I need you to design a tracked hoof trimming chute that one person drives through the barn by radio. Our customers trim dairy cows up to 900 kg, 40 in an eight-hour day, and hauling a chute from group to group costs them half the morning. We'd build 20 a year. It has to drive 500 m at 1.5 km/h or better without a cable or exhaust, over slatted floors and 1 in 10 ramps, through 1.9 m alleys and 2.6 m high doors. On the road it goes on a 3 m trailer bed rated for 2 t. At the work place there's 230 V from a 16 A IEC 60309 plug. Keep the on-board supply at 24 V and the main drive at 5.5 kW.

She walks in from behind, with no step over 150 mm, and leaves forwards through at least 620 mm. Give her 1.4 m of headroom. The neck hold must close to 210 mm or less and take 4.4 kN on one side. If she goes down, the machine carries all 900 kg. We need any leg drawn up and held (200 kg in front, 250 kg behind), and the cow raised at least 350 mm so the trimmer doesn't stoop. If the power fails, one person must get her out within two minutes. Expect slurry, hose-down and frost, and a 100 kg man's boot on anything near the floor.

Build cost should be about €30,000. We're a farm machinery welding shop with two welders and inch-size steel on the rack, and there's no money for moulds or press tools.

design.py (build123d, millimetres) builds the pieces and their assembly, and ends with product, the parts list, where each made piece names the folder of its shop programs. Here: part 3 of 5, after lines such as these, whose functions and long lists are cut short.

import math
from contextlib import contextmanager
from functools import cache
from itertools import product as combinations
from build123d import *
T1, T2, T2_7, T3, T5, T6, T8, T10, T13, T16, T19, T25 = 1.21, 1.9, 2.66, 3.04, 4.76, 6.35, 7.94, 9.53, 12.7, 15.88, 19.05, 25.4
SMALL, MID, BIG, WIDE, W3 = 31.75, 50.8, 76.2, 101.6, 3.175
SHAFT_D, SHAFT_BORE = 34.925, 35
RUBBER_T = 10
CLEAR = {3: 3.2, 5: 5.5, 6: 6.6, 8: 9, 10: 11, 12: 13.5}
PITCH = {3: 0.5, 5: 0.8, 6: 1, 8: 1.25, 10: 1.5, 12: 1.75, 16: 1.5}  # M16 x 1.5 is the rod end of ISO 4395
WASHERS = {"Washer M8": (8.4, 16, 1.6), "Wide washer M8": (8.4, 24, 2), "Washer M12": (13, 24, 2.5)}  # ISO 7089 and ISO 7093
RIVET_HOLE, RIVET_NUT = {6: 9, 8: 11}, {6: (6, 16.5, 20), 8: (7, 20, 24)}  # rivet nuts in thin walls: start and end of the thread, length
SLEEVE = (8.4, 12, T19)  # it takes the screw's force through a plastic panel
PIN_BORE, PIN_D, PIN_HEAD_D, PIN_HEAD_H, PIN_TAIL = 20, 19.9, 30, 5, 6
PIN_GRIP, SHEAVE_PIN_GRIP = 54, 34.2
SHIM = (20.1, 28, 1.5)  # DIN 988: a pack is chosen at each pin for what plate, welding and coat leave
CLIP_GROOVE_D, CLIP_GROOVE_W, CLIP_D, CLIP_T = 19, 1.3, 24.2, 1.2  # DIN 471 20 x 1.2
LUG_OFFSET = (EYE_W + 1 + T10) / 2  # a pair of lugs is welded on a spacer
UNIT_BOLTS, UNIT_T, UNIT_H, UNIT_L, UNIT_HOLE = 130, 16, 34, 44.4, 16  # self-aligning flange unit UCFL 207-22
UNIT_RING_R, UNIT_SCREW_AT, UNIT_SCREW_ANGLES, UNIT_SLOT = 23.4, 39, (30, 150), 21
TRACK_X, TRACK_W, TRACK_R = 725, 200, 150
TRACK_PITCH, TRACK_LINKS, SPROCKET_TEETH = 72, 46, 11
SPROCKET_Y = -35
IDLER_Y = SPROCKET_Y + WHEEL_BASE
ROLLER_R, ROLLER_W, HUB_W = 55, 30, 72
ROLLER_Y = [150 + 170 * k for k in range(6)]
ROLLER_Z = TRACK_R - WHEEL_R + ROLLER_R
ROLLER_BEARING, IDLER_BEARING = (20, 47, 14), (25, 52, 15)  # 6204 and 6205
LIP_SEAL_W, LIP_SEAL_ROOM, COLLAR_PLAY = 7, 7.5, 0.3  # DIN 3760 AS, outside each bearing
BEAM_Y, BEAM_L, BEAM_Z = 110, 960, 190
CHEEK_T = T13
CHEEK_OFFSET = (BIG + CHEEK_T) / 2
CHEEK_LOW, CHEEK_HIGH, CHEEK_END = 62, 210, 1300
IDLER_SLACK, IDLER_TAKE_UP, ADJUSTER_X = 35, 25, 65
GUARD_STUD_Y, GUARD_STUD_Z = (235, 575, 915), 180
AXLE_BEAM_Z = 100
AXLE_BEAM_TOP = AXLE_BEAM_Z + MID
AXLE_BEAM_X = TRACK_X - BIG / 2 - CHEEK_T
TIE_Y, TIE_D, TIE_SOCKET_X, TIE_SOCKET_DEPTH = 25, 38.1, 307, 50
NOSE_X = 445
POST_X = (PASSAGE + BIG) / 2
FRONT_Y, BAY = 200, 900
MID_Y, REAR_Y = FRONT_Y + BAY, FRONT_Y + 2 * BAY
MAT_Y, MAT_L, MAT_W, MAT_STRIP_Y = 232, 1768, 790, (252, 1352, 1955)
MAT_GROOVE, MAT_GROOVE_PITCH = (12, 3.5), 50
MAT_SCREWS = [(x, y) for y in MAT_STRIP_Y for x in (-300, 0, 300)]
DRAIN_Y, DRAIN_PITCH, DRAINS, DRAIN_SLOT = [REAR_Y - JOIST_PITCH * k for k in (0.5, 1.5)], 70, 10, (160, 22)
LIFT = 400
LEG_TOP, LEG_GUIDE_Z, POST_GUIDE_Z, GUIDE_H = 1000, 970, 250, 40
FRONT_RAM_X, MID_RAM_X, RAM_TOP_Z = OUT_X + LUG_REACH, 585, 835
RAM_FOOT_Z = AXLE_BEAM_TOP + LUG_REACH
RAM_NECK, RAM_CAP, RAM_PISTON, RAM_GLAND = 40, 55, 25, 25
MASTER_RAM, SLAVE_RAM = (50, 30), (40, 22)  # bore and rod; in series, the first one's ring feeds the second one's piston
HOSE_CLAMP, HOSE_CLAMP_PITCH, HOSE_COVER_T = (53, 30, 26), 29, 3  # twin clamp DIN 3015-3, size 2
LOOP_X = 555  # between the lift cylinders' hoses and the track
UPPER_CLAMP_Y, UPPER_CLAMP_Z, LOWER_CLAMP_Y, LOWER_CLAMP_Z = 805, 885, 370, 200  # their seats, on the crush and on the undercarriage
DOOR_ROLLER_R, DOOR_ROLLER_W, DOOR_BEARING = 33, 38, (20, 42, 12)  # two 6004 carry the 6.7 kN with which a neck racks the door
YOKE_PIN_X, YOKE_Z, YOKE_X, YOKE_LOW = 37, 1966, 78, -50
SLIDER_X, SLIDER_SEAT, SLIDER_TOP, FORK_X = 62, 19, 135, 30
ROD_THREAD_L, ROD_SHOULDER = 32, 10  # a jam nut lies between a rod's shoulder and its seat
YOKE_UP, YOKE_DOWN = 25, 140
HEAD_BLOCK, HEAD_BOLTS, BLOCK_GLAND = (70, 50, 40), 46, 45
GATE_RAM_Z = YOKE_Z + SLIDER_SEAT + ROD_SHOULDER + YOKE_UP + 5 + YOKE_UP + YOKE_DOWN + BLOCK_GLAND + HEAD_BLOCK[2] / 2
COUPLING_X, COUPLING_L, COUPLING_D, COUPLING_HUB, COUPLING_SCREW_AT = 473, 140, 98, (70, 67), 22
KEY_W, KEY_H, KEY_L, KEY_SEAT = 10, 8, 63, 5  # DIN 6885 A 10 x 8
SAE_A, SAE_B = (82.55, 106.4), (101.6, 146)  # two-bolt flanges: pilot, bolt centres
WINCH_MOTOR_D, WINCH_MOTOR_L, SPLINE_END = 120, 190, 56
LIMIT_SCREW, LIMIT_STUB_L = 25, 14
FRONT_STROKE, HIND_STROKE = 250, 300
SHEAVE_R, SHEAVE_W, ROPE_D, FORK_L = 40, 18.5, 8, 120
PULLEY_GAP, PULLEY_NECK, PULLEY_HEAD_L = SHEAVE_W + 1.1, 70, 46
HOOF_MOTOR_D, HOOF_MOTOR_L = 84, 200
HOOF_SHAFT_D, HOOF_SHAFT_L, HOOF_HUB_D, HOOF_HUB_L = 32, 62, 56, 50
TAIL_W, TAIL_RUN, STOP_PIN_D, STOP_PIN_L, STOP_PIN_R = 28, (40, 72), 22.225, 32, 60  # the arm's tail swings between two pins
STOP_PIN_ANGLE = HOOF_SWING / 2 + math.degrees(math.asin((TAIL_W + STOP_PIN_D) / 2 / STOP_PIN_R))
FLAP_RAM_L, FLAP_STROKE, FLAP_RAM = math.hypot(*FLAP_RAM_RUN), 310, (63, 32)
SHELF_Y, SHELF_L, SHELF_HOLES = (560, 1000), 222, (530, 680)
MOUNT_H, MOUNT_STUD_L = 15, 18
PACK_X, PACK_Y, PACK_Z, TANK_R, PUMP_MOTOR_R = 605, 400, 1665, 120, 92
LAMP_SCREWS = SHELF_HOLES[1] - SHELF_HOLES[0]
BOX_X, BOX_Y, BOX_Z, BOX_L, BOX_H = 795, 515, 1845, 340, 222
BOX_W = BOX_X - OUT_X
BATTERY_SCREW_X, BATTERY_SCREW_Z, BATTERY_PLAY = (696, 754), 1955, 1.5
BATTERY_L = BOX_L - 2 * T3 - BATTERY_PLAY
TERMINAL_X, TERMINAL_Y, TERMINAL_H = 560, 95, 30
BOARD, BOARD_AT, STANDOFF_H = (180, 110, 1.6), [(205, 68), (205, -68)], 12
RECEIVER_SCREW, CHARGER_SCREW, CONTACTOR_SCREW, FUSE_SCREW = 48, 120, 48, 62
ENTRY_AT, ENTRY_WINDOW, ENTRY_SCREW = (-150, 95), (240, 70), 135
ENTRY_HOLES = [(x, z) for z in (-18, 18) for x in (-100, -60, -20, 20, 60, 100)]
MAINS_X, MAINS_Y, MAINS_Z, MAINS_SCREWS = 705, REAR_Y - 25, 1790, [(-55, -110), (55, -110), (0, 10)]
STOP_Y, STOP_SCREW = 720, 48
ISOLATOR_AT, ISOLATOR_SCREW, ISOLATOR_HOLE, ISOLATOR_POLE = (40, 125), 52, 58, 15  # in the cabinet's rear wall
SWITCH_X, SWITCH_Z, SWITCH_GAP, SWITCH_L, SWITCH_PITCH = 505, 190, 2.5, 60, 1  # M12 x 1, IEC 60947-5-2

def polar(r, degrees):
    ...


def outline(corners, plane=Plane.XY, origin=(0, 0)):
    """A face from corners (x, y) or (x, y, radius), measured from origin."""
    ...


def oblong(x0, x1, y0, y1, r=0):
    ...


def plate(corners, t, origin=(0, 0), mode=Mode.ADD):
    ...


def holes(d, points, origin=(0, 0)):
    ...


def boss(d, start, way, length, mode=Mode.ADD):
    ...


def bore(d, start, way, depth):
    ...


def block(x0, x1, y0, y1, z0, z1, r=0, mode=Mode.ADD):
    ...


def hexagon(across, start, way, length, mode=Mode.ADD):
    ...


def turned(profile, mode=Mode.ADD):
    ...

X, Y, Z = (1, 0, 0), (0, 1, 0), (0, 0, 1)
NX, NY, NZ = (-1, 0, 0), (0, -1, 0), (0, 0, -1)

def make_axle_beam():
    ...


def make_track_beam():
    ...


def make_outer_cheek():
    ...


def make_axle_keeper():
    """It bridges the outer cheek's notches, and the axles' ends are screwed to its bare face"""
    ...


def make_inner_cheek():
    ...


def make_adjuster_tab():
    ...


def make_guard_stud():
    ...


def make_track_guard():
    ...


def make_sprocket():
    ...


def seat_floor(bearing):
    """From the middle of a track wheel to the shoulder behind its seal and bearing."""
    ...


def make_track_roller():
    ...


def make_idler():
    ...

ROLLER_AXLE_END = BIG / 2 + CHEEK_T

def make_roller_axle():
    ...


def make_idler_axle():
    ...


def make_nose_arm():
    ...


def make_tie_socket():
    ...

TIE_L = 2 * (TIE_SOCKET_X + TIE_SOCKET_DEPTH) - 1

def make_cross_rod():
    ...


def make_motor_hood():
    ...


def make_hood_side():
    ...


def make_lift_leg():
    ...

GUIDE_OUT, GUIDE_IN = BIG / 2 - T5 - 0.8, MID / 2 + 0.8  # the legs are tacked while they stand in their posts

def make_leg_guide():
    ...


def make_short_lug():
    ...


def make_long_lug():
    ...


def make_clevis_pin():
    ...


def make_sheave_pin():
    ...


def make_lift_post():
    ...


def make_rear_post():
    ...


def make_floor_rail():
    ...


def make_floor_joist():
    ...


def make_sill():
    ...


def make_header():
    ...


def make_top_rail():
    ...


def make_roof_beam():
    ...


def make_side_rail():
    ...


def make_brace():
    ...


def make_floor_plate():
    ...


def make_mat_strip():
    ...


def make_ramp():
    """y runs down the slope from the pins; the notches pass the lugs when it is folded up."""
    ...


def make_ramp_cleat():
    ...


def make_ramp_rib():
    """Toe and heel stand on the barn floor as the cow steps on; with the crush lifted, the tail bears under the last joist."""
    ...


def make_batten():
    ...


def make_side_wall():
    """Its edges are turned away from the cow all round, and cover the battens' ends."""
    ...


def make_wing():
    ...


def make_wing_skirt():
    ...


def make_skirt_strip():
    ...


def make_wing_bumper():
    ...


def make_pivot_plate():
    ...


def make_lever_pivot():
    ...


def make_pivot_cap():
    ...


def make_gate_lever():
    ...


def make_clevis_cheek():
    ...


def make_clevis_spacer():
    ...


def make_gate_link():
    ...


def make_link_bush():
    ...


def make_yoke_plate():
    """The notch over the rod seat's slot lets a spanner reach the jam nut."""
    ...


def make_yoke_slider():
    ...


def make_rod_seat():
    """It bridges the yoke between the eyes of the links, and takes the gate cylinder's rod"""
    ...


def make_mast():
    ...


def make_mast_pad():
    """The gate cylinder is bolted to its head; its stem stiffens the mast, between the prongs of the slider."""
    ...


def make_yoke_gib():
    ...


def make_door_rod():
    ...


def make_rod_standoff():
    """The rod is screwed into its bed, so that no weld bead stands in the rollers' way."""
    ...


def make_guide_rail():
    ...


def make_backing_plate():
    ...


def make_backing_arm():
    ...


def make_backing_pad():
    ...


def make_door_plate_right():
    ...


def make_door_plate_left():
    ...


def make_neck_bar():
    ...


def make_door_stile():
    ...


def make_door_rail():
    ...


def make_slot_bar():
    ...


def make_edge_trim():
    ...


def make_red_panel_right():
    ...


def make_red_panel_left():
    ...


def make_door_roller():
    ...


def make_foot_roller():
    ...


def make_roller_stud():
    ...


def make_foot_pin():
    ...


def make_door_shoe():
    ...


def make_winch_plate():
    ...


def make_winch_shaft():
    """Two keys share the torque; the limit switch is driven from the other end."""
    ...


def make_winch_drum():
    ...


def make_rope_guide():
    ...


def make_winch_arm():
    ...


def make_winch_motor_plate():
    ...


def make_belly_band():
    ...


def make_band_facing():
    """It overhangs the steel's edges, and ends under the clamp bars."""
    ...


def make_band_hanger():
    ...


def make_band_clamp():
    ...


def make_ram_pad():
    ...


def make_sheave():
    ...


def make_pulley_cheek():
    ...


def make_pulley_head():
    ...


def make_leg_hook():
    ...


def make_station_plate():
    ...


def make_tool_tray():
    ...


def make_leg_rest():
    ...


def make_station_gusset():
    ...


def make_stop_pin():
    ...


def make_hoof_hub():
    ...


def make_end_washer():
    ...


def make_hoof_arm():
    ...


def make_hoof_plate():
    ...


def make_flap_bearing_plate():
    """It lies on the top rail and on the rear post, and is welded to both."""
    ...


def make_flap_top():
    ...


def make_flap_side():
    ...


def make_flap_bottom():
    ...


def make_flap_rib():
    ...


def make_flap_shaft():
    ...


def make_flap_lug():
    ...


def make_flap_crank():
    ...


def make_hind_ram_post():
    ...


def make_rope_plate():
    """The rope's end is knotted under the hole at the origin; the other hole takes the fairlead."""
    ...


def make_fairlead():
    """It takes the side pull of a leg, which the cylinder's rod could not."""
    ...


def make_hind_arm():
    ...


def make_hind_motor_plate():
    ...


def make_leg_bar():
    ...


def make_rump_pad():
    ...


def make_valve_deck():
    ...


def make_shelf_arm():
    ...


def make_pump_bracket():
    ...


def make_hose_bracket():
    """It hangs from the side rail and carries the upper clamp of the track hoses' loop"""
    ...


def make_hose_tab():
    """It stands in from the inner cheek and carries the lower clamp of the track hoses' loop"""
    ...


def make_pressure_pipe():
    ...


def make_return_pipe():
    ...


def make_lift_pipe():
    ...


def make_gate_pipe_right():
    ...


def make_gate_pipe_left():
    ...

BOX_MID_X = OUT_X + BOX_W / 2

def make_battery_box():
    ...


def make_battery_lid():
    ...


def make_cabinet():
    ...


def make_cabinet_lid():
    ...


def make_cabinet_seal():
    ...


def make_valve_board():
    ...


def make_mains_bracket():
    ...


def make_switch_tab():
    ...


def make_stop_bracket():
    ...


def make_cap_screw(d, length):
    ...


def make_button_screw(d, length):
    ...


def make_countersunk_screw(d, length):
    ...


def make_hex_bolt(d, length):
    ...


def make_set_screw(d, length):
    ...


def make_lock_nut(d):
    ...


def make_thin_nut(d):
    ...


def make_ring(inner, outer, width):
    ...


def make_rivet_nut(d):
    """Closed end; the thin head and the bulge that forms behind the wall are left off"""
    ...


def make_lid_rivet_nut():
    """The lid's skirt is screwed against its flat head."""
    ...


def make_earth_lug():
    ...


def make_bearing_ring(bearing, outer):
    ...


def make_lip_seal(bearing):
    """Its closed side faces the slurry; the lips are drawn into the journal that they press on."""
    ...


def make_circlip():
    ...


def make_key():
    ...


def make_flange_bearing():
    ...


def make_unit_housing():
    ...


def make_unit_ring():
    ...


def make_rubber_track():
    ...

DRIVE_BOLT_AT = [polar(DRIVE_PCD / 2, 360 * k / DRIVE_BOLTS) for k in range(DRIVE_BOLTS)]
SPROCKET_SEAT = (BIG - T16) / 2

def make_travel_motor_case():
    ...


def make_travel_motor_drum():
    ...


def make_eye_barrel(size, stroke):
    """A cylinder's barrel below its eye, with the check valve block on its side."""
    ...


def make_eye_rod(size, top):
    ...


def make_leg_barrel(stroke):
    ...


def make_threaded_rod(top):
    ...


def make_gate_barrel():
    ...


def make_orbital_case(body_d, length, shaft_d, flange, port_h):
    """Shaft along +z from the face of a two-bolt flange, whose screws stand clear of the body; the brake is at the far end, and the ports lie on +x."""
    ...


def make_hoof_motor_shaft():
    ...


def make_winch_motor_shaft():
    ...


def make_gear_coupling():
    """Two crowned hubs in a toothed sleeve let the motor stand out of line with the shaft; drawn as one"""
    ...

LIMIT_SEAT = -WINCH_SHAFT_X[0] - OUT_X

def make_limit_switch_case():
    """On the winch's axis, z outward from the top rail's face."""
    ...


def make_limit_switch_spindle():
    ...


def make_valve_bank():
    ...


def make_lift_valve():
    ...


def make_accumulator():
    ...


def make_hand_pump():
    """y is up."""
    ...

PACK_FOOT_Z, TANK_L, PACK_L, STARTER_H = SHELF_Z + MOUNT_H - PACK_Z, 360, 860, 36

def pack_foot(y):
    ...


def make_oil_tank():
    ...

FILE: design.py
def make_pump_motor():
    r = PUMP_MOTOR_R
    with BuildPart() as motor:
        block(-85, 85, TANK_L, TANK_L + 90, -95, 105, 6)  # manifold with relief valve and filter
        revolve(outline([(0, TANK_L + 90), (r, TANK_L + 90), (r, PACK_L - 70), (r + 3, PACK_L - 70), (r + 3, PACK_L - 50), (r - 12, PACK_L - 50), (r - 12, PACK_L, 15), (0, PACK_L)]), Axis.Y)
        block(-48, 48, PACK_L - 230, PACK_L - 78, r - 16, r + STARTER_H, 6)  # soft starter
        for x in (-25, 25):
            hexagon(22, (x, TANK_L + 45, 105), Z, 25)
            hexagon(19, (x, PACK_L - 100, r + STARTER_H), Z, 20)
        boss(50, (85, TANK_L + 45, 55), X, 25)  # gauge
        pack_foot(SHELF_Y[1] - PACK_Y)
    return motor.part


def make_rubber_mount():
    with BuildPart() as mount:
        boss(30, (0, 0, 0), Z, MOUNT_H)
        boss(8, (0, 0, 0), NZ, MOUNT_STUD_L)
        bore(8, (0, 0, MOUNT_H), NZ, 11)
    return mount.part


def make_hose_clamp():
    """The two halves, whose ribs bite into the hoses' covers, are drawn shut and as one"""
    length, width, height = HOSE_CLAMP
    with BuildPart() as clamp:
        block(-length / 2, length / 2, -width / 2, width / 2, 0, height, 2)
        for end in (1, -1):
            bore(MAIN_HOSE_D, (end * HOSE_CLAMP_PITCH / 2, -width / 2, height / 2), Y, width)
        holes(CLEAR[8], [(0, 0)])
    return clamp.part


def make_hose_clamp_cover():
    length, width, _ = HOSE_CLAMP
    with BuildPart() as cover:
        block(-length / 2, length / 2, -width / 2, width / 2, 0, HOSE_COVER_T, 2)
        holes(CLEAR[8], [(0, 0)])
    return cover.part


def make_floor_mat():
    """Grooved along under the forefeet; across under the hind feet, where it drains through the floor plate."""
    origin, (width, depth), (front, middle, rear) = (0, MAT_Y), MAT_GROOVE, MAT_STRIP_Y
    with BuildPart() as mat:
        plate(oblong(-MAT_W / 2, MAT_W / 2, MAT_Y, MAT_Y + MAT_L), RUBBER_T, origin)
        with Locations((0, (front + middle) / 2 - MAT_Y, RUBBER_T / 2)):
            with GridLocations(MAT_GROOVE_PITCH, 0, 15, 1):
                Box(width, middle - front - MAT_GROOVE_PITCH, 2 * depth, mode=Mode.SUBTRACT)
        with Locations((0, DRAIN_Y[1] + 2 * MAT_GROOVE_PITCH - MAT_Y, RUBBER_T / 2)):
            with GridLocations(0, MAT_GROOVE_PITCH, 1, 11):
                Box(MAT_W - 80, width, 2 * depth, mode=Mode.SUBTRACT)
        with Locations(*[(0, y - MAT_Y) for y in DRAIN_Y]):
            with GridLocations(DRAIN_PITCH, MAT_GROOVE_PITCH, DRAINS, 3):
                Hole(DRAIN_SLOT[1] / 2 - 2)
        holes(CLEAR[8] + 1, MAT_SCREWS, origin)
    return mat.part


def make_battery():
    """Threads in both ends let it go into either box; it is screwed to the front wall."""
    end, top = BATTERY_L / 2, BOX_H - 20
    with BuildPart() as battery:
        extrude(outline(oblong(-end, end, T3, top, 8), Plane.YZ.offset(20 - BOX_W / 2)), amount=BOX_W - 42)
        for s in (1, -1):
            boss(32, (TERMINAL_X - BOX_MID_X, s * TERMINAL_Y, top), Z, BOX_H + TERMINAL_H - top)  # shrouded sockets with their plugs
        for x in BATTERY_SCREW_X:
            for s in (1, -1):
                bore(8, (x - BOX_MID_X, s * end, BATTERY_SCREW_Z - BOX_Z), (0, -s, 0), 16)
    return battery.part


EAR_T = 6


def make_unit(reach, width, height, screw=6):
    """A housed electric part with a screw ear at each end."""
    with BuildPart() as unit:
        block(-reach - 10, reach + 10, -14, 14, 0, EAR_T, 5)
        block(12 - reach, reach - 12, -width / 2, width / 2, 0, height, 5)
        holes(CLEAR[screw], [(-reach, 0), (reach, 0)])
    return unit.part


def make_terminal_unit(reach, width, height):
    with BuildPart() as unit:
        add(make_unit(reach, width, height))
        for s in (1, -1):
            hexagon(17, (s * 20, 0, height), Z, 12)
    return unit.part


def make_stop_mushroom():
    with BuildPart() as mushroom:
        turned([(0, 55), (11, 55), (11, 70), (20, 70), (20, 84, 8), (0, 84)])
    return mushroom.part


def make_isolator():
    """Its poles reach through the wall, on which it seals."""
    with BuildPart() as isolator:
        add(make_unit(ISOLATOR_SCREW, 76, 22))
        boss(ISOLATOR_HOLE - 1, (0, 0, 0), NZ, 20)
        for s in (1, -1):
            hexagon(17, (s * ISOLATOR_POLE, 0, -20), NZ, 10)
        boss(56, (0, 0, 22), Z, 8)
        block(-32, 32, -7, 7, 30, 50, 6)  # handle
    return isolator.part


def make_cable_entry():
    """Each grommet is chosen for its lead; all are drawn with the largest bore"""
    with BuildPart() as entry:
        block(-ENTRY_SCREW - 12, ENTRY_SCREW + 12, -46, 46, 0, EAR_T, 8)
        holes(CLEAR[6], [(-ENTRY_SCREW, 0), (ENTRY_SCREW, 0)])
        for x, y in ENTRY_HOLES:
            boss(30, (x, y, EAR_T), Z, 8)
        holes(18, ENTRY_HOLES)
    return entry.part


def make_mains_box():
    with BuildPart() as box:
        extrude(outline(oblong(-95, 95, -178, 162, 10), Plane.XZ), amount=90)
        for k in range(5):
            boss(56, (60, -90, 108 - 63 * k), NY, 14)
            boss(42, (60, -104, 108 - 63 * k), NY, 8)
        boss(70, (-40, -90, -110), NY, 60)  # inlet, IEC 60309 16 A
        block(-75, -5, -98, -90, 20, 130, 3)  # window over the breakers
        for x, z in MAINS_SCREWS:
            bore(8, (x, 0, z), NY, 16)
    return box.part


def make_lift_switch():
    with BuildPart() as switch:
        boss(12, (0, 0, 0), Z, SWITCH_L)
    return switch.part


# ======== The pieces: shape, material and finish; or shape and what is bought ========
STEEL, STRONG, TOUGH, INOX, SHEET = "mild steel S235", "structural steel S355", "alloy steel 42CrMo4", "stainless steel 304", "steel DC01"
BLACK, GREY, RED, BRIGHT, ZINC = "#1f2124 paint", "#c4c8c8 paint", "#e3202a plastic", "stainless steel", "zinc steel"
POM, POM_BLACK, RUBBER = "acetal (POM)", "black plastic", "black rubber"

MADE = {
    "Axle beam": (make_axle_beam, STEEL, BLACK),
    "Track beam": (make_track_beam, STEEL, BLACK),
    "Inner cheek": (make_inner_cheek, STRONG, BLACK),
    "Outer cheek": (make_outer_cheek, STRONG, BLACK),
    "Axle keeper": (make_axle_keeper, STRONG, BLACK),
    "Adjuster tab": (make_adjuster_tab, STEEL, BLACK),
    "Guard stud": (make_guard_stud, STEEL, BLACK),
    "Track guard": (make_track_guard, STEEL, "#8e928a paint"),
    "Sprocket": (make_sprocket, "wear steel 450 HB", BLACK),
    "Track roller": (make_track_roller, "steel C45", BLACK),
    "Roller axle": (make_roller_axle, "steel C45", ZINC),
    "Idler": (make_idler, "steel C45", BLACK),
    "Idler axle": (make_idler_axle, "steel C45", ZINC),
    "Nose arm": (make_nose_arm, STEEL, BLACK),
    "Tie socket": (make_tie_socket, STEEL, BLACK),
    "Cross rod": (make_cross_rod, INOX, BRIGHT),
    "Motor hood": (make_motor_hood, SHEET, GREY),
    "Hood side": (make_hood_side, SHEET, GREY),
    "Lift leg": (make_lift_leg, STRONG, BLACK),
    "Leg guide": (make_leg_guide, POM, "white plastic"),
    "Short lug": (make_short_lug, STRONG, BLACK),
    "Long lug": (make_long_lug, STRONG, BLACK),
    "Clevis pin": (make_clevis_pin, TOUGH, ZINC),
    "Sheave pin": (make_sheave_pin, TOUGH, ZINC),
    "Lift post": (make_lift_post, STRONG, BLACK),
    "Rear post": (make_rear_post, STRONG, BLACK),
    "Floor rail": (make_floor_rail, STRONG, BLACK),
    "Floor joist": (make_floor_joist, STEEL, BLACK),
    "Sill": (make_sill, STEEL, BLACK),
    "Header": (make_header, STRONG, BLACK),
    "Top rail": (make_top_rail, STRONG, BLACK),
    "Roof beam": (make_roof_beam, STEEL, BLACK),
    "Side rail": (make_side_rail, STEEL, BLACK),
    "Brace": (make_brace, STEEL, BLACK),
    "Floor plate": (make_floor_plate, STRONG, BLACK),
    "Mat strip": (make_mat_strip, INOX, BRIGHT),
    "Ramp": (make_ramp, STRONG, BLACK),
    "Ramp rib": (make_ramp_rib, STRONG, BLACK),
    "Ramp cleat": (make_ramp_cleat, STEEL, BLACK),

    "Batten": (make_batten, STEEL, BLACK),
    "Side wall": (make_side_wall, INOX, BRIGHT),
    "Wing": (make_wing, STEEL, "#34435c paint"),
    "Wing skirt": (make_wing_skirt, "rubber EPDM", RUBBER),
    "Skirt strip": (make_skirt_strip, INOX, BRIGHT),
    "Wing bumper": (make_wing_bumper, "HDPE", RED),
    "Pivot plate": (make_pivot_plate, STRONG, BLACK),
    "Lever pivot": (make_lever_pivot, STRONG, BLACK),
    "Pivot cap": (make_pivot_cap, STEEL, ZINC),
    "Gate lever": (make_gate_lever, STRONG, BLACK),
    "Clevis cheek": (make_clevis_cheek, STRONG, BLACK),
    "Clevis spacer": (make_clevis_spacer, STEEL, BLACK),
    "Gate link": (make_gate_link, STRONG, "#55585a paint"),
    "Link bush": (make_link_bush, "phosphor bronze", "bronze"),
    "Yoke plate": (make_yoke_plate, STRONG, BLACK),
    "Yoke slider": (make_yoke_slider, STRONG, BLACK),
    "Mast": (make_mast, STRONG, BLACK),
    "Yoke gib": (make_yoke_gib, POM, POM_BLACK),
    "Door rod": (make_door_rod, TOUGH, BLACK),
    "Rod standoff": (make_rod_standoff, STRONG, BLACK),
    "Guide rail": (make_guide_rail, STEEL, BLACK),
    "Backing plate": (make_backing_plate, STEEL, BLACK),
    "Backing arm": (make_backing_arm, STEEL, BLACK),
    "Backing pad": (make_backing_pad, "HDPE", POM_BLACK),
    "Door plate right": (make_door_plate_right, STRONG, BLACK),
    "Door plate left": (make_door_plate_left, STRONG, BLACK),
    "Neck bar": (make_neck_bar, STEEL, BLACK),
    "Door stile": (make_door_stile, STEEL, BLACK),
    "Door rail": (make_door_rail, STEEL, BLACK),
    "Slot bar": (make_slot_bar, STEEL, BLACK),
    "Edge trim": (make_edge_trim, STEEL, BLACK),
    "Red panel right": (make_red_panel_right, "HDPE", RED),
    "Red panel left": (make_red_panel_left, "HDPE", RED),
    "Door roller": (make_door_roller, "steel C45", ZINC),
    "Foot roller": (make_foot_roller, POM, POM_BLACK),
    "Roller stud": (make_roller_stud, TOUGH, ZINC),
    "Foot pin": (make_foot_pin, TOUGH, ZINC),
    "Door shoe": (make_door_shoe, POM, POM_BLACK),
    "Winch plate": (make_winch_plate, STEEL, BLACK),
    "Winch shaft": (make_winch_shaft, STRONG, ZINC),
    "Winch drum": (make_winch_drum, STRONG, ZINC),
    "Rope guide": (make_rope_guide, STEEL, BLACK),
    "Winch arm": (make_winch_arm, STEEL, BLACK),
    "Winch motor plate": (make_winch_motor_plate, STEEL, BLACK),
    "Belly band": (make_belly_band, "stainless spring steel 301", BRIGHT),
    "Band facing": (make_band_facing, "rubber EPDM", RUBBER),
    "Band hanger": (make_band_hanger, INOX, BRIGHT),
    "Band clamp": (make_band_clamp, INOX, BRIGHT),
    "Ram pad": (make_ram_pad, STEEL, BLACK),
    "Pulley cheek": (make_pulley_cheek, STRONG, BLACK),
    "Pulley head": (make_pulley_head, STRONG, BLACK),
    "Sheave": (make_sheave, POM, "white plastic"),
    "Leg hook": (make_leg_hook, "aluminium 6061-T6", BLACK),
    "Station plate": (make_station_plate, STRONG, BLACK),
    "Station gusset": (make_station_gusset, STRONG, BLACK),
    "Stop pin": (make_stop_pin, STRONG, BLACK),
    "Tool tray": (make_tool_tray, INOX, BRIGHT),
    "Leg rest": (make_leg_rest, "PA6", POM_BLACK),
    "Hoof hub": (make_hoof_hub, INOX, BRIGHT),
    "End washer": (make_end_washer, INOX, BRIGHT),
    "Hoof arm": (make_hoof_arm, INOX, BRIGHT),
    "Hoof plate": (make_hoof_plate, INOX, BRIGHT),
    "Flap bearing plate": (make_flap_bearing_plate, STRONG, BLACK),
    "Flap top": (make_flap_top, STRONG, BLACK),
    "Flap side": (make_flap_side, STRONG, BLACK),
    "Flap bottom": (make_flap_bottom, STRONG, BLACK),
    "Flap rib": (make_flap_rib, STEEL, BLACK),
    "Flap shaft": (make_flap_shaft, STRONG, BLACK),
    "Flap lug": (make_flap_lug, STRONG, BLACK),
    "Flap crank": (make_flap_crank, STRONG, BLACK),
    "Hind ram post": (make_hind_ram_post, STRONG, BLACK),
    "Rope plate": (make_rope_plate, STRONG, BLACK),
    "Fairlead": (make_fairlead, STRONG, BLACK),
    "Hind arm": (make_hind_arm, STEEL, BLACK),
    "Hind motor plate": (make_hind_motor_plate, STEEL, BLACK),
    "Leg bar": (make_leg_bar, STRONG, BLACK),
    "Rump pad": (make_rump_pad, "HDPE", "#8d98a5 plastic"),
    "Valve deck": (make_valve_deck, STEEL, BLACK),
    "Shelf arm": (make_shelf_arm, STEEL, BLACK),
    "Pump bracket": (make_pump_bracket, STEEL, BLACK),
    "Pressure pipe": (make_pressure_pipe, INOX, BRIGHT),
    "Return pipe": (make_return_pipe, INOX, BRIGHT),
    "Lift pipe": (make_lift_pipe, INOX, BRIGHT),
    "Gate pipe right": (make_gate_pipe_right, INOX, BRIGHT),
    "Gate pipe left": (make_gate_pipe_left, INOX, BRIGHT),
    "Battery box": (make_battery_box, STRONG, BLACK),
    "Battery lid": (make_battery_lid, SHEET, BLACK),
    "Cabinet": (make_cabinet, SHEET, "#7d8790 paint"),
    "Cabinet lid": (make_cabinet_lid, SHEET, "#7d8790 paint"),
    "Cabinet seal": (make_cabinet_seal, "foam", "black foam"),
    "Valve board": (make_valve_board, "FR4", "green plastic"),
    "Mains bracket": (make_mains_bracket, STEEL, BLACK),
    "Switch tab": (make_switch_tab, STEEL, BLACK),
    "Stop bracket": (make_stop_bracket, STEEL, BLACK),
    "Rod seat": (make_rod_seat, STRONG, BLACK),
    "Mast pad": (make_mast_pad, STRONG, BLACK),
    "Hose bracket": (make_hose_bracket, STEEL, BLACK),
    "Hose tab": (make_hose_tab, STEEL, BLACK),
}


def thread(d, start, end, male=False, pitch=None):
    return {"male": male, "d": d, "pitch": pitch or PITCH[d], "from": list(start), "to": list(end)}


def unit(name, grams, finish, material="steel", **more):
    return {"bought": name, "grams": grams, "finish": finish, "material": material, **more}


TRAVEL = "hydraulic travel motor 470 cm3 a turn, planetary gearbox 30:1, spring brake 1300 N m, counterbalance valve, taper roller bearings, face seals"
MASTER, SLAVE = (f"hydraulic cylinder {b}/{r} x {LIFT}, 180 bar, re-phasing ports at both ends, with pilot check valve and 180 bar relief" for b, r in (MASTER_RAM, SLAVE_RAM))
FLAP_CYLINDER = f"hydraulic cylinder {FLAP_RAM[0]}/{FLAP_RAM[1]} x {FLAP_STROKE}, 180 bar, with pilot check valve and relief"
GATE_RAM, FRONT_RAM, HIND_RAM = (f"hydraulic cylinder 40/22 x {stroke}, 180 bar, rod end M16 x 1.5, head block with pilot check valve" for stroke in (YOKE_UP + YOKE_DOWN, FRONT_STROKE, HIND_STROKE))
HOOF_MOTOR = "hydraulic orbital motor 125 cm3, SAE A flange, keyed shaft 32, with spring-applied multi-plate brake 450 N m"
WINCH_MOTOR = "hydraulic orbital motor 315 cm3, SAE B flange, splined shaft, with spring-applied multi-plate brake 1000 N m and counterbalance valve"
BANK = "sectional solenoid valve bank, 7 sections, 24 V 1.2 A coils, 40 l/min, bypass compensator, proportional track section, pressure-compensated flow regulators, section reliefs, release ports"
FLANGE_UNIT = "self-aligning two-bolt flange unit UCFL207-22, bore 34.925, sealed, grease nipple"
LIMIT_SWITCH = "geared cam limit switch 24 V 3 A, 2 NC, IP66, with flexible drive stub M10"
PACK = "hydraulic power pack 24 V 5500 W, 34 l/min at 80 bar, 18 l/min at 150 bar, relief 180 bar, 15 l tank, filter and gauge, soft starter that limits to 350 A"
STOP = "emergency stop button in box, IP66, 2 NC"
LIFT_ROD_TOP = RAM_TOP_Z - RAM_CAP - RAM_FOOT_Z
GATE_ROD_TOP = GATE_RAM_Z - HEAD_BLOCK[2] / 2 - YOKE_UP - YOKE_Z - SLIDER_SEAT - ROD_SHOULDER
LEG_ROD_OUT = FORK_L - PULLEY_NECK - T25 - ROD_SHOULDER + BLOCK_GLAND
ROD_THREAD = [thread(16, (0, 0, 0), (0, 0, -ROD_THREAD_L), True)]

BOUGHT = {
    "Rubber track": (make_rubber_track, unit(f"rubber track belt {TRACK_W} x {TRACK_PITCH} x {TRACK_LINKS}, steel cords and cores", 44000, "#35332e rubber", "rubber")),
    "Travel motor case": (make_travel_motor_case, unit(TRAVEL, 12500, BLACK, threads=[thread(10, (x, y, 0), (x, y, 13)) for x, y in DRIVE_BOLT_AT])),
    "Travel motor drum": (make_travel_motor_drum, unit(TRAVEL, 8500, BLACK, threads=[thread(10, (x, y, SPROCKET_SEAT), (x, y, 15)) for x, y in DRIVE_BOLT_AT])),
    "Roller bearing inner": (lambda: make_bearing_ring(ROLLER_BEARING, False), {"bought": "BEARING 6204 2RS"}),
    "Roller bearing outer": (lambda: make_bearing_ring(ROLLER_BEARING, True), {"bought": "BEARING 6204 2RS"}),
    "Idler bearing inner": (lambda: make_bearing_ring(IDLER_BEARING, False), {"bought": "BEARING 6205 2RS"}),
    "Idler bearing outer": (lambda: make_bearing_ring(IDLER_BEARING, True), {"bought": "BEARING 6205 2RS"}),
    "Door bearing inner": (lambda: make_bearing_ring(DOOR_BEARING, False), {"bought": "BEARING 6004 2RS"}),
    "Door bearing outer": (lambda: make_bearing_ring(DOOR_BEARING, True), {"bought": "BEARING 6004 2RS"}),
    **{f"{name} seal": (lambda size=size: make_lip_seal(size), unit(f"radial shaft seal DIN 3760 AS {size[0]} x {size[1]} x {LIP_SEAL_W}, with dust lip", 14, RUBBER, "rubber NBR"))
       for name, size in (("Roller", ROLLER_BEARING), ("Idler", IDLER_BEARING))},
    "Master lift barrel": (lambda: make_eye_barrel(MASTER_RAM, LIFT), unit(MASTER, 5500, "#4a5568 paint")),
    "Master lift rod": (lambda: make_eye_rod(MASTER_RAM, LIFT_ROD_TOP), unit(MASTER, 3700, "chrome")),
    "Slave lift barrel": (lambda: make_eye_barrel(SLAVE_RAM, LIFT), unit(SLAVE, 4400, BLACK)),
    "Slave lift rod": (lambda: make_eye_rod(SLAVE_RAM, LIFT_ROD_TOP), unit(SLAVE, 2100, "chrome")),
    "Flap cylinder barrel": (lambda: make_eye_barrel(FLAP_RAM, FLAP_STROKE), unit(FLAP_CYLINDER, 6100, BLACK)),
    "Flap cylinder rod": (lambda: make_eye_rod(FLAP_RAM, FLAP_RAM_L - RAM_CAP - FLAP_STROKE + 1), unit(FLAP_CYLINDER, 3300, "chrome")),
    "Gate cylinder barrel": (make_gate_barrel, unit(GATE_RAM, 2400, BLACK)),
    "Gate cylinder rod": (lambda: make_threaded_rod(GATE_ROD_TOP), unit(GATE_RAM, 850, "chrome", threads=ROD_THREAD)),
    "Front leg barrel": (lambda: make_leg_barrel(FRONT_STROKE), unit(FRONT_RAM, 2700, BLACK)),
    "Front leg rod": (lambda: make_threaded_rod(LEG_ROD_OUT + FRONT_STROKE), unit(FRONT_RAM, 1150, "chrome", threads=ROD_THREAD)),
    "Hind leg barrel": (lambda: make_leg_barrel(HIND_STROKE), unit(HIND_RAM, 3000, BLACK)),
    "Hind leg rod": (lambda: make_threaded_rod(LEG_ROD_OUT + HIND_STROKE), unit(HIND_RAM, 1300, "chrome", threads=ROD_THREAD)),
    "Hoof motor case": (lambda: make_orbital_case(HOOF_MOTOR_D, HOOF_MOTOR_L, HOOF_SHAFT_D, SAE_A, 8), unit(HOOF_MOTOR, 8000, BLACK)),
    "Hoof motor shaft": (make_hoof_motor_shaft, unit(HOOF_MOTOR, 680, "steel", threads=[thread(8, (0, 0, HOOF_SHAFT_L - 0.5), (0, 0, HOOF_SHAFT_L - 20.5))])),
    "Winch motor case": (lambda: make_orbital_case(WINCH_MOTOR_D, WINCH_MOTOR_L, SHAFT_BORE, SAE_B, 55), unit(WINCH_MOTOR, 16500, BLACK)),
    "Winch motor shaft": (make_winch_motor_shaft, unit(WINCH_MOTOR, 700, "steel")),
    "Gear coupling": (make_gear_coupling, unit("gear coupling 1300 N m, 1 degree a hub, bore 34.925 with two keyways, SAE spline 14 teeth", 4700, "blackened steel", threads=[
        thread(8, (COUPLING_HUB[0] / 2, 0, COUPLING_SCREW_AT), (SHAFT_D / 2 + 3.3, 0, COUPLING_SCREW_AT))])),
    "Limit switch case": (make_limit_switch_case, unit(LIMIT_SWITCH, 450, "yellow plastic", "PA6")),
    "Limit switch spindle": (make_limit_switch_spindle, unit(LIMIT_SWITCH, 50, BRIGHT, "stainless steel", threads=[thread(10, (0, 0, LIMIT_SEAT), (0, 0, LIMIT_SEAT - LIMIT_STUB_L), True)])),
    "Flange unit housing": (make_unit_housing, unit(FLANGE_UNIT, 900, BLACK, "cast iron")),
    "Flange unit ring": (make_unit_ring, unit(FLANGE_UNIT, 350, "steel", threads=[thread(8, *[(*polar(r, angle), UNIT_SCREW_AT) for r in (UNIT_RING_R, SHAFT_D / 2)]) for angle in UNIT_SCREW_ANGLES])),
    "Flange bearing": (make_flange_bearing, unit("two-bolt flange plain bearing, bore 35, bronze bush, grease nipple", 1500, BLACK, "bronze")),
    "Shaft key": (make_key, unit(f"parallel key DIN 6885 A {KEY_W} x {KEY_H} x {KEY_L}", 43, "steel")),
    "Circlip": (make_circlip, unit("circlip DIN 471 20 x 1.2, stainless", 1.6, BRIGHT, "stainless steel")),
    "Shim pack": (lambda: make_ring(*SHIM), unit("shim rings DIN 988 20 x 28, stainless, a pack of 0.5 to 3", 3.5, BRIGHT, "stainless steel")),
    "Floor mat": (make_floor_mat, unit("ribbed rubber stall mat 10 mm, cut to size", 16000, "#6f8199 rubber", "rubber")),
    "Valve bank": (make_valve_bank, unit(BANK, 29000, ZINC)),
    "Lift valve": (make_lift_valve, unit("solenoid lift valve 24 V 1.2 A with flow regulator, flow divider, 150 bar relief, hand lowering and release port", 8500, ZINC)),
    "Hand pump": (make_hand_pump, unit("hydraulic hand pump 25 cm3 a stroke, relief 100 bar, with lever and selector valve for five lines", 6500, "#c8321e paint")),
    "Accumulator": (make_accumulator, unit("diaphragm accumulator 0.75 l, 210 bar, on its block", 4000, BLACK)),
    "Oil tank": (make_oil_tank, unit(PACK, 19000, "#565968 paint")),
    "Pump motor": (make_pump_motor, unit(PACK, 47500, BRIGHT)),
    "Rubber mount": (make_rubber_mount, unit("rubber mount 30 x 15, M8 stud and M8 nut", 35, RUBBER, "rubber", threads=[thread(8, (0, 0, 0), (0, 0, -MOUNT_STUD_L), True), thread(8, (0, 0, MOUNT_H), (0, 0, MOUNT_H - 11))])),
    "Hose clamp": (make_hose_clamp, unit("twin hose clamp DIN 3015-3, size 2, 18/18, a pair of ribbed halves", 25, POM_BLACK, "PA6")),
    "Hose clamp cover": (make_hose_clamp_cover, unit("cover plate DIN 3015-3, size 2, zinc-plated steel", 36, ZINC)),
    "Battery": (make_battery, unit("LiFePO4 battery 25.6 V 100 Ah, IP65, with 250 A fuse, BMS protection for 200 A and 400 A for 30 s, thermistor and shrouded pole sockets", 22000, "dark grey plastic", "ABS", threads=[
        thread(8, *[(x - BOX_MID_X, s * (BATTERY_L / 2 - depth), BATTERY_SCREW_Z - BOX_Z) for depth in (0, 16)]) for x in BATTERY_SCREW_X for s in (1, -1)])),
    "Radio receiver": (lambda: make_unit(RECEIVER_SCREW, 100, 45), unit("safety radio receiver 24 V 3 W, RS-485, stop relay, with outside antenna and hand transmitter", 450, "yellow plastic", "ABS")),
    "Charger": (lambda: make_unit(CHARGER_SCREW, 116, 75), unit("battery charger 230 V to 24 V 40 A, sealed", 4200, "aluminium", "aluminium")),
    "Contactor": (lambda: make_terminal_unit(CONTACTOR_SCREW, 60, 80), unit("contactor 24 V coil 0.5 A, 400 A", 850, POM_BLACK, "PA6")),
    "Battery isolator": (make_isolator, unit("battery isolator switch 48 V 400 A, lockable, IP66 with gasket", 450, "red plastic", "PA6")),
    "Main fuse": (lambda: make_terminal_unit(FUSE_SCREW, 40, 40), unit("fuse holder with 355 A fuse, 60 A charging fuse and 15 A control fuse", 250, POM_BLACK, "PA6")),
    "Cable entry": (make_cable_entry, unit("cable entry plate with 12 sealing grommets, IP66", 250, RUBBER, "TPE")),
    "Work lamp": (lambda: make_unit(LAMP_SCREWS / 2, 46, 32, 8), unit("LED work lamp 24 V 12 W, IP67", 400, "white plastic", "aluminium")),
    "Stop button box": (lambda: make_unit(STOP_SCREW, 68, 55), unit(STOP, 180, "yellow plastic", "PC")),
    "Stop button": (make_stop_mushroom, unit(STOP, 30, "red plastic", "PC")),
    "Mains box": (make_mains_box, unit("mains distributor: inlet IEC 60309 16 A, main switch, 30 mA breaker, fuses, five 230 V sockets IP66", 4500, "#2b2d30 plastic", "PC",
                                       threads=[thread(8, (x, 0, z), (x, -16, z)) for x, z in MAINS_SCREWS])),
    "Lift switch": (make_lift_switch, unit("inductive proximity switch M12 x 1, 24 V, 4 mm range", 40, BRIGHT, "stainless steel", threads=[thread(12, (0, 0, 0), (0, 0, SWITCH_L), True, SWITCH_PITCH)])),
    "Standoff": (lambda: make_ring(3, 4.2, STANDOFF_H), {"bought": f"STANDOFF M3x{STANDOFF_H}"}),
    "Earth lug": (make_earth_lug, unit("ring terminal M6 with toothed washer, 2.5 mm2", 3, "tin", "copper")),
    "Washer M8": (lambda: make_ring(*WASHERS["Washer M8"]), {"bought": "ISO7089 M8"}),
    "Washer M12": (lambda: make_ring(*WASHERS["Washer M12"]), {"bought": "ISO7089 M12"}),
    "Wide washer M8": (lambda: make_ring(*WASHERS["Wide washer M8"]), unit("wide washer ISO 7093, 8.4 x 24 x 2", 6.2, ZINC)),
    "Spacer sleeve": (lambda: make_ring(*SLEEVE), unit("spacer sleeve 8.4 x 12 x 19.05, zinc-plated steel", 8.6, ZINC)),
    **{f"Rivet nut M{d}": (lambda d=d: make_rivet_nut(d), unit(f"rivet nut M{d}, steel, thin head, closed end", grams, ZINC, threads=[thread(d, (0, 0, -RIVET_NUT[d][0]), (0, 0, -RIVET_NUT[d][1]))]))
       for d, grams in ((6, 6), (8, 10))},
    "Lid rivet nut": (make_lid_rivet_nut, unit("rivet nut M6, steel, flat head, closed end", 7, ZINC, threads=[thread(6, (0, 0, -RIVET_NUT[6][0]), (0, 0, -RIVET_NUT[6][1]))])),
    "Switch nut": (lambda: make_thin_nut(12), {"bought": f"ISO4035 M12x{SWITCH_PITCH}"}),
    "Jam nut": (lambda: make_thin_nut(16), {"bought": f"ISO4035 M16x{PITCH[16]}"}),
    "Lock nut M8": (lambda: make_lock_nut(8), {"bought": "ISO7040 M8"}),
    "Lock nut M12": (lambda: make_lock_nut(12), {"bought": "ISO7040 M12"}),
}
for kind, norm, shape, sizes in (("Cap screw", "ISO4762", make_cap_screw, ((3, 6), (8, 20), (8, 30), (8, 35), (8, 60), (10, 25), (10, 30), (12, 25), (12, 30), (12, 65))),
                                 ("Button screw", "ISO7380", make_button_screw, ((6, 10), (6, 12), (6, 16), (6, 20), (8, 10), (8, 12), (8, 16), (8, 20), (8, 25), (8, 30), (8, 40), (8, 50), (10, 20), (10, 35))),
                                 ("Countersunk screw", "ISO10642", make_countersunk_screw, ((10, 25), (10, 50), (12, 25))),
                                 ("Hex bolt", "ISO4017", make_hex_bolt, ((8, 16), (8, 20), (12, 50), (12, 100))),
                                 ("Set screw", "ISO4026", make_set_screw, ((8, 8), (8, 12)))):
    for d, length in sizes:
        BOUGHT[f"{kind} M{d}x{length}"] = (lambda shape=shape, d=d, length=length: shape(d, length), {"bought": f"{norm} M{d}x{length}" + " with nylon locking patch" * (d > 3), "finish": ZINC})


@cache
def shape_of(piece):
    return (MADE.get(piece) or BOUGHT[piece])[0]()


# ======== Placing: each copy gets its place, its body, its step of the order and its joins ========
SIDES = ((1, "right"), (-1, "left"))
places, bodies, joins, order = {}, {"undercarriage": []}, [], []
steps, stop_pins = [order], {}


def spot(s, x, y, z, up=Z, along=None, flip="y"):
    """A place on the right (s = 1) or its mirror image; flip is the axis across which the piece is symmetric."""
    along = along or (Y if abs(up[0]) > 0.9 else X)
    up, along = Vector(s * up[0], *up[1:]), Vector(s * along[0], *along[1:])
    return Location(Plane((s * x, y, z), x_dir=along * (s if flip == "x" else 1), z_dir=up * (s if flip == "z" else 1)))


def facing(s, x, y, z, along=X):
    """A plate that faces the front."""
    return spot(s, x, y, z, NY, along, "z")


def sideways(s, x, y, z, along=Y):
    """A plate that faces the side."""
    return spot(s, x, y, z, X, along, "z")


def lying(s, x, y, z, along=X):
    return spot(s, x, y, z, Z, along, "z")


def on_left(x, y, z):
    """A unit on the left side, its z outward and its y up."""
    return Location(Plane((-x, y, z), x_dir=NY, z_dir=NX))


def both(place, *sizes, **more):
    return [place(s, *sizes, **more) for s, _ in SIDES]


def place_of(copy):
    piece, _, number = copy.rpartition("-")
    return places[piece][int(number) - 1]


@cache
def corners_of(piece):
    box = shape_of(piece).bounding_box(optimal=False)
    return list(combinations(*zip(box.min, box.max)))


@cache
def extent(copy):
    corners = [tuple((place_of(copy) * Pos(c)).position) for c in corners_of(copy.rpartition("-")[0])]
    return [(min(v), max(v)) for v in zip(*corners)]


def touch(a, b):
    shared = sorted(min(p[1], q[1]) - max(p[0], q[0]) for p, q in zip(extent(a), extent(b)))
    return shared[0] > -0.5 and shared[1] > 0.5


def add_copies(piece, body, spots, **joined):
    """New copies; weld="Post", press=(...) and so on join them to the copies of those pieces that they touch."""
    names = []
    for where in spots if isinstance(spots, list) else [spots]:
        places.setdefault(piece, []).append(where)
        names.append(f"{piece}-{len(places[piece])}")
    for how, others in joined.items():
        others = others if isinstance(others, tuple) else (others,)
        joins.extend([a, b, how] for a in names for b in bodies[body] if b.rpartition("-")[0] in others and touch(a, b))
    bodies.setdefault(body, []).extend(names)
    return names


def put(copies, way, travel=200, s=1):
    """A step of the order: from one direction, or along a list of moves from the place outward."""
    turned_over = lambda v: [round(s * v[0], 4), round(v[1], 4), round(v[2], 4)]
    steps[-1].append({"put": copies, "path": [turned_over(v) for v in way]} if isinstance(way, list) else {"put": copies, "from": turned_over(way), "travel": travel})


def fit(piece, body, spots, way=None, travel=200, then=(), **joined):
    """Places copies and puts them in. way holds for the right side; without it each comes along its own z, after the moves in then."""
    names, ways = add_copies(piece, body, spots, **joined), {}
    for name in names:
        s, own = -1 if place_of(name).position.X < 0 else 1, Plane(place_of(name)).z_dir
        ways.setdefault((s, None if way else (round(s * own.X, 4), round(own.Y, 4), round(own.Z, 4))), []).append(name)
    for (s, own), batch in ways.items():
        put(batch, [tuple(travel * v for v in own), *then] if then else own or way, travel, s)
    return names


def screw(piece, body, spots, *then):
    """Screws and nuts come along their axes."""
    return fit(piece, body, spots, travel=int(piece.rpartition("x")[2]) + 2 if "x" in piece[-4:] else 20, then=then)


def washed(piece, washer, body, spots):
    """A screw on its washer."""
    fit(washer, body, spots, travel=30)
    screw(piece, body, [where * Pos(0, 0, WASHERS[washer][2]) for where in spots])


def sleeved(piece, body, spots):
    """Screws through a plastic panel, each on a wide washer and a sleeve."""
    fit("Spacer sleeve", body, [where * Pos(0, 0, -T19) for where in spots], travel=30)
    washed(piece, "Wide washer M8", body, spots)


def rivet_nuts(d, body, spots, wall):
    fit(f"Rivet nut M{d}", body, spots, travel=RIVET_NUT[d][2] + 2, crimp=wall)


@contextmanager
def aside(name, way, travel=200, s=1):
    """What is fitted within is built aside, and then goes in as one."""
    steps.append([])
    yield
    built = steps.pop()
    steps[-1].append({"group": name, "steps": built})
    put(["@" + name], way, travel, s)


def pin(body, s, x, y, z, way, piece="Clevis pin", grip=PIN_GRIP, then=(), clip_then=(), shim=SHIM[2]):
    """A headed pin through the middle (x, y, z) of its joint, its shims and its circlip."""
    head, out = spot(s, x, y, z, way) * Pos(0, 0, (grip - shim) / 2 - 0.2), lambda run, moves: [tuple(run * v for v in way), *moves]
    put(add_copies(piece, body, head), out(grip + PIN_TAIL + 2, then), s=s)
    if shim:
        put(add_copies("Shim pack", body, head * Pos(0, 0, 0.1 - grip)), out(-PIN_TAIL - shim - 1, clip_then or then), s=s)
    put(add_copies("Circlip", body, head * Pos(0, 0, -grip - 0.05 - CLIP_T), snap=piece), out(-PIN_TAIL - 1, clip_then or then), s=s)


def wheel(name, piece, axle, kind, size, where):
    """A wheel on its axle, with a ball bearing and a lip seal pressed in at each end."""
    fit(piece, name, where, Z)
    for end, side in ((1, where), (-1, where * Rot(180, 0, 0))):
        way = tuple(Plane(side).z_dir)
        if end < 0:
            put(add_copies(axle, "undercarriage", where), way, 130)
        seat = side * Pos(0, 0, seat_floor(size))
        put(add_copies(f"{kind} bearing inner", "undercarriage", seat) + add_copies(f"{kind} bearing outer", name, seat, press=piece), way, 80)
    for side in (where, where * Rot(180, 0, 0)):
        put(add_copies(f"{kind} seal", name, side * Pos(0, 0, HUB_W / 2 - LIP_SEAL_W), press=piece), tuple(Plane(side).z_dir), 60)


def flange_units(body, x, y, z, along, way):
    """A self-aligning bearing at each end of a shaft, outside the plates whose faces stand at x."""
    for s, _ in SIDES:
        where = spot(s, x, y, z, X, along, "x")
        put(add_copies("Flange unit housing", "crush", where) + add_copies("Flange unit ring", body, where), way, s=s)
        washed("Cap screw M12x30", "Washer M12", "crush", [where * Pos(end * UNIT_BOLTS / 2, 0, UNIT_T) for end in (1, -1)])
        screw("Set screw M8x8", body, [where * Rot(0, 0, angle) * Pos(SHAFT_D / 2 + 8, 0, UNIT_SCREW_AT) * Rot(0, 90, 0) for angle in UNIT_SCREW_ANGLES])


def screwed_ram(name, kind, on, where, body, seat):
    """A cylinder whose rod is screwed into a seat and locked by a jam nut."""
    with aside(f"{name} with nut", Z):
        cylinder = add_copies(f"{kind} barrel", on, where) + add_copies(f"{kind} rod", body, seat * Pos(0, 0, ROD_SHOULDER))
        put(cylinder, Z)
        fit("Jam nut", body, seat, NZ, ROD_THREAD_L)
    return cylinder


def weld_stop_pins(body, seat, x, y, z, out, reach):
    """Those of a right and a left hoof support: the lower pin, then the upper one."""
    for s, _ in SIDES:
        spots = [spot(s, x + reach[0] * dx, y, z + dz, out) for dx, dz in (polar(STOP_PIN_R, 180 + end * STOP_PIN_ANGLE) for end in (1, -1))]
        stop_pins[body, s] = fit("Stop pin", body, spots, out, 60, weld=seat)

def build_undercarriage():
    body, inner_x, outer_x = "undercarriage", TRACK_X - CHEEK_OFFSET, TRACK_X + CHEEK_OFFSET
    fit("Axle beam", body, [spot(1, -AXLE_BEAM_X, y, AXLE_BEAM_Z + MID / 2, X) for y in (FRONT_Y, MID_Y)], Z)
    fit("Inner cheek", body, both(sideways, inner_x, SPROCKET_Y, TRACK_R), X, weld="Axle beam")
    fit("Track beam", body, both(spot, TRACK_X, BEAM_Y, BEAM_Z, Y), X, weld="Inner cheek")
    fit("Outer cheek", body, both(sideways, outer_x, SPROCKET_Y, TRACK_R), X, weld="Track beam")
    fit("Axle keeper", body, both(sideways, TRACK_X + ROLLER_AXLE_END + T6 / 2, ROLLER_Y[0], ROLLER_Z), X, weld="Outer cheek")
    for end, way in ((1, X), (-1, NX)):
        fit("Adjuster tab", body, both(facing, TRACK_X + end * ADJUSTER_X, CHEEK_END - T13 / 2 - 8, TRACK_R, way), Y, weld=("Inner cheek", "Outer cheek"))
    fit("Guard stud", body, [spot(s, outer_x + CHEEK_T / 2, y, GUARD_STUD_Z, X) for s, _ in SIDES for y in GUARD_STUD_Y], X, weld="Outer cheek")
    fit("Hose tab", body, both(lying, LOOP_X, LOWER_CLAMP_Y, LOWER_CLAMP_Z - T13 / 2), NX, weld="Inner cheek")
    fit("Nose arm", body, both(sideways, NOSE_X + T10 / 2, TIE_Y, TRACK_R), NY, weld="Axle beam")
    for side in (1, -1):
        fit("Short lug", body, [facing(s, x, y + side * LUG_OFFSET, RAM_FOOT_Z, Z) for s, _ in SIDES for x, y in RAMS], Z, weld="Axle beam")
    fit("Lift leg", body, [spot(s, POST_X, y, AXLE_BEAM_TOP) for s, _ in SIDES for y in (FRONT_Y, MID_Y)], Z, weld="Axle beam")

    for s, side in SIDES:
        for k, y in enumerate(ROLLER_Y, 1):
            with aside(f"{side} roller set {k}", NZ):
                wheel(f"{side} roller {k}", "Track roller", "Roller axle", "Roller", ROLLER_BEARING, spot(s, TRACK_X, y, ROLLER_Z, X))
        screw("Cap screw M10x25", body, [spot(s, TRACK_X + ROLLER_AXLE_END + T6, y, ROLLER_Z, X) for y in ROLLER_Y])
        with aside(f"{side} idler set", [(0, -IDLER_SLACK, 0), (0, 0, -300)]):
            wheel(f"{side} idler", "Idler", "Idler axle", "Idler", IDLER_BEARING, spot(s, TRACK_X, IDLER_Y, TRACK_R, X))
        screw("Hex bolt M12x100", body, [spot(s, TRACK_X + x, CHEEK_END - 8, TRACK_R, Y, Z) for x in (ADJUSTER_X, -ADJUSTER_X)])
        motor = spot(s, TRACK_X - BIG / 2, SPROCKET_Y, TRACK_R, X)
        put(add_copies("Travel motor case", body, motor) + add_copies("Travel motor drum", f"{side} sprocket", motor), X, 250, s)
        screw("Cap screw M10x25", body, [spot(s, AXLE_BEAM_X, SPROCKET_Y + y, TRACK_R + z, NX) for y, z in DRIVE_BOLT_AT], (-115, 0, 0))
        fit("Sprocket", f"{side} sprocket", sideways(s, TRACK_X, SPROCKET_Y, TRACK_R), X)
        screw("Cap screw M10x30", f"{side} sprocket", [spot(s, TRACK_X + T16 / 2, SPROCKET_Y + y, TRACK_R + z, X) for y, z in DRIVE_BOLT_AT])

    with aside("cross tie", Z):
        fit("Cross rod", body, spot(1, -TIE_L / 2, TIE_Y, TRACK_R, X), Z)
        fit("Tie socket", body, both(spot, NOSE_X, TIE_Y, TRACK_R, NX), X)
    screw("Cap screw M12x25", body, both(spot, NOSE_X + T10, TIE_Y, TRACK_R, X))

    legs = [(s, y) for s, _ in SIDES for y in (FRONT_Y, MID_Y)]
    fit("Leg guide", "crush", [spot(s, POST_X, y, POST_GUIDE_Z, Z, Y) for s, y in legs], Z, 850)
    fit("Leg guide", body, [spot(s, POST_X, y, LEG_GUIDE_Z, Z, Y) for s, y in legs], Z)
    screw("Set screw M8x12", body, [spot(s, POST_X, y + end * (GUIDE_OUT - 0.3), LEG_GUIDE_Z, (0, end, 0)) for s, y in legs for end in (1, -1)])


RAMS = ((FRONT_RAM_X, FRONT_Y), (MID_RAM_X, MID_Y))
POSTS = ("Lift post", "Rear post")
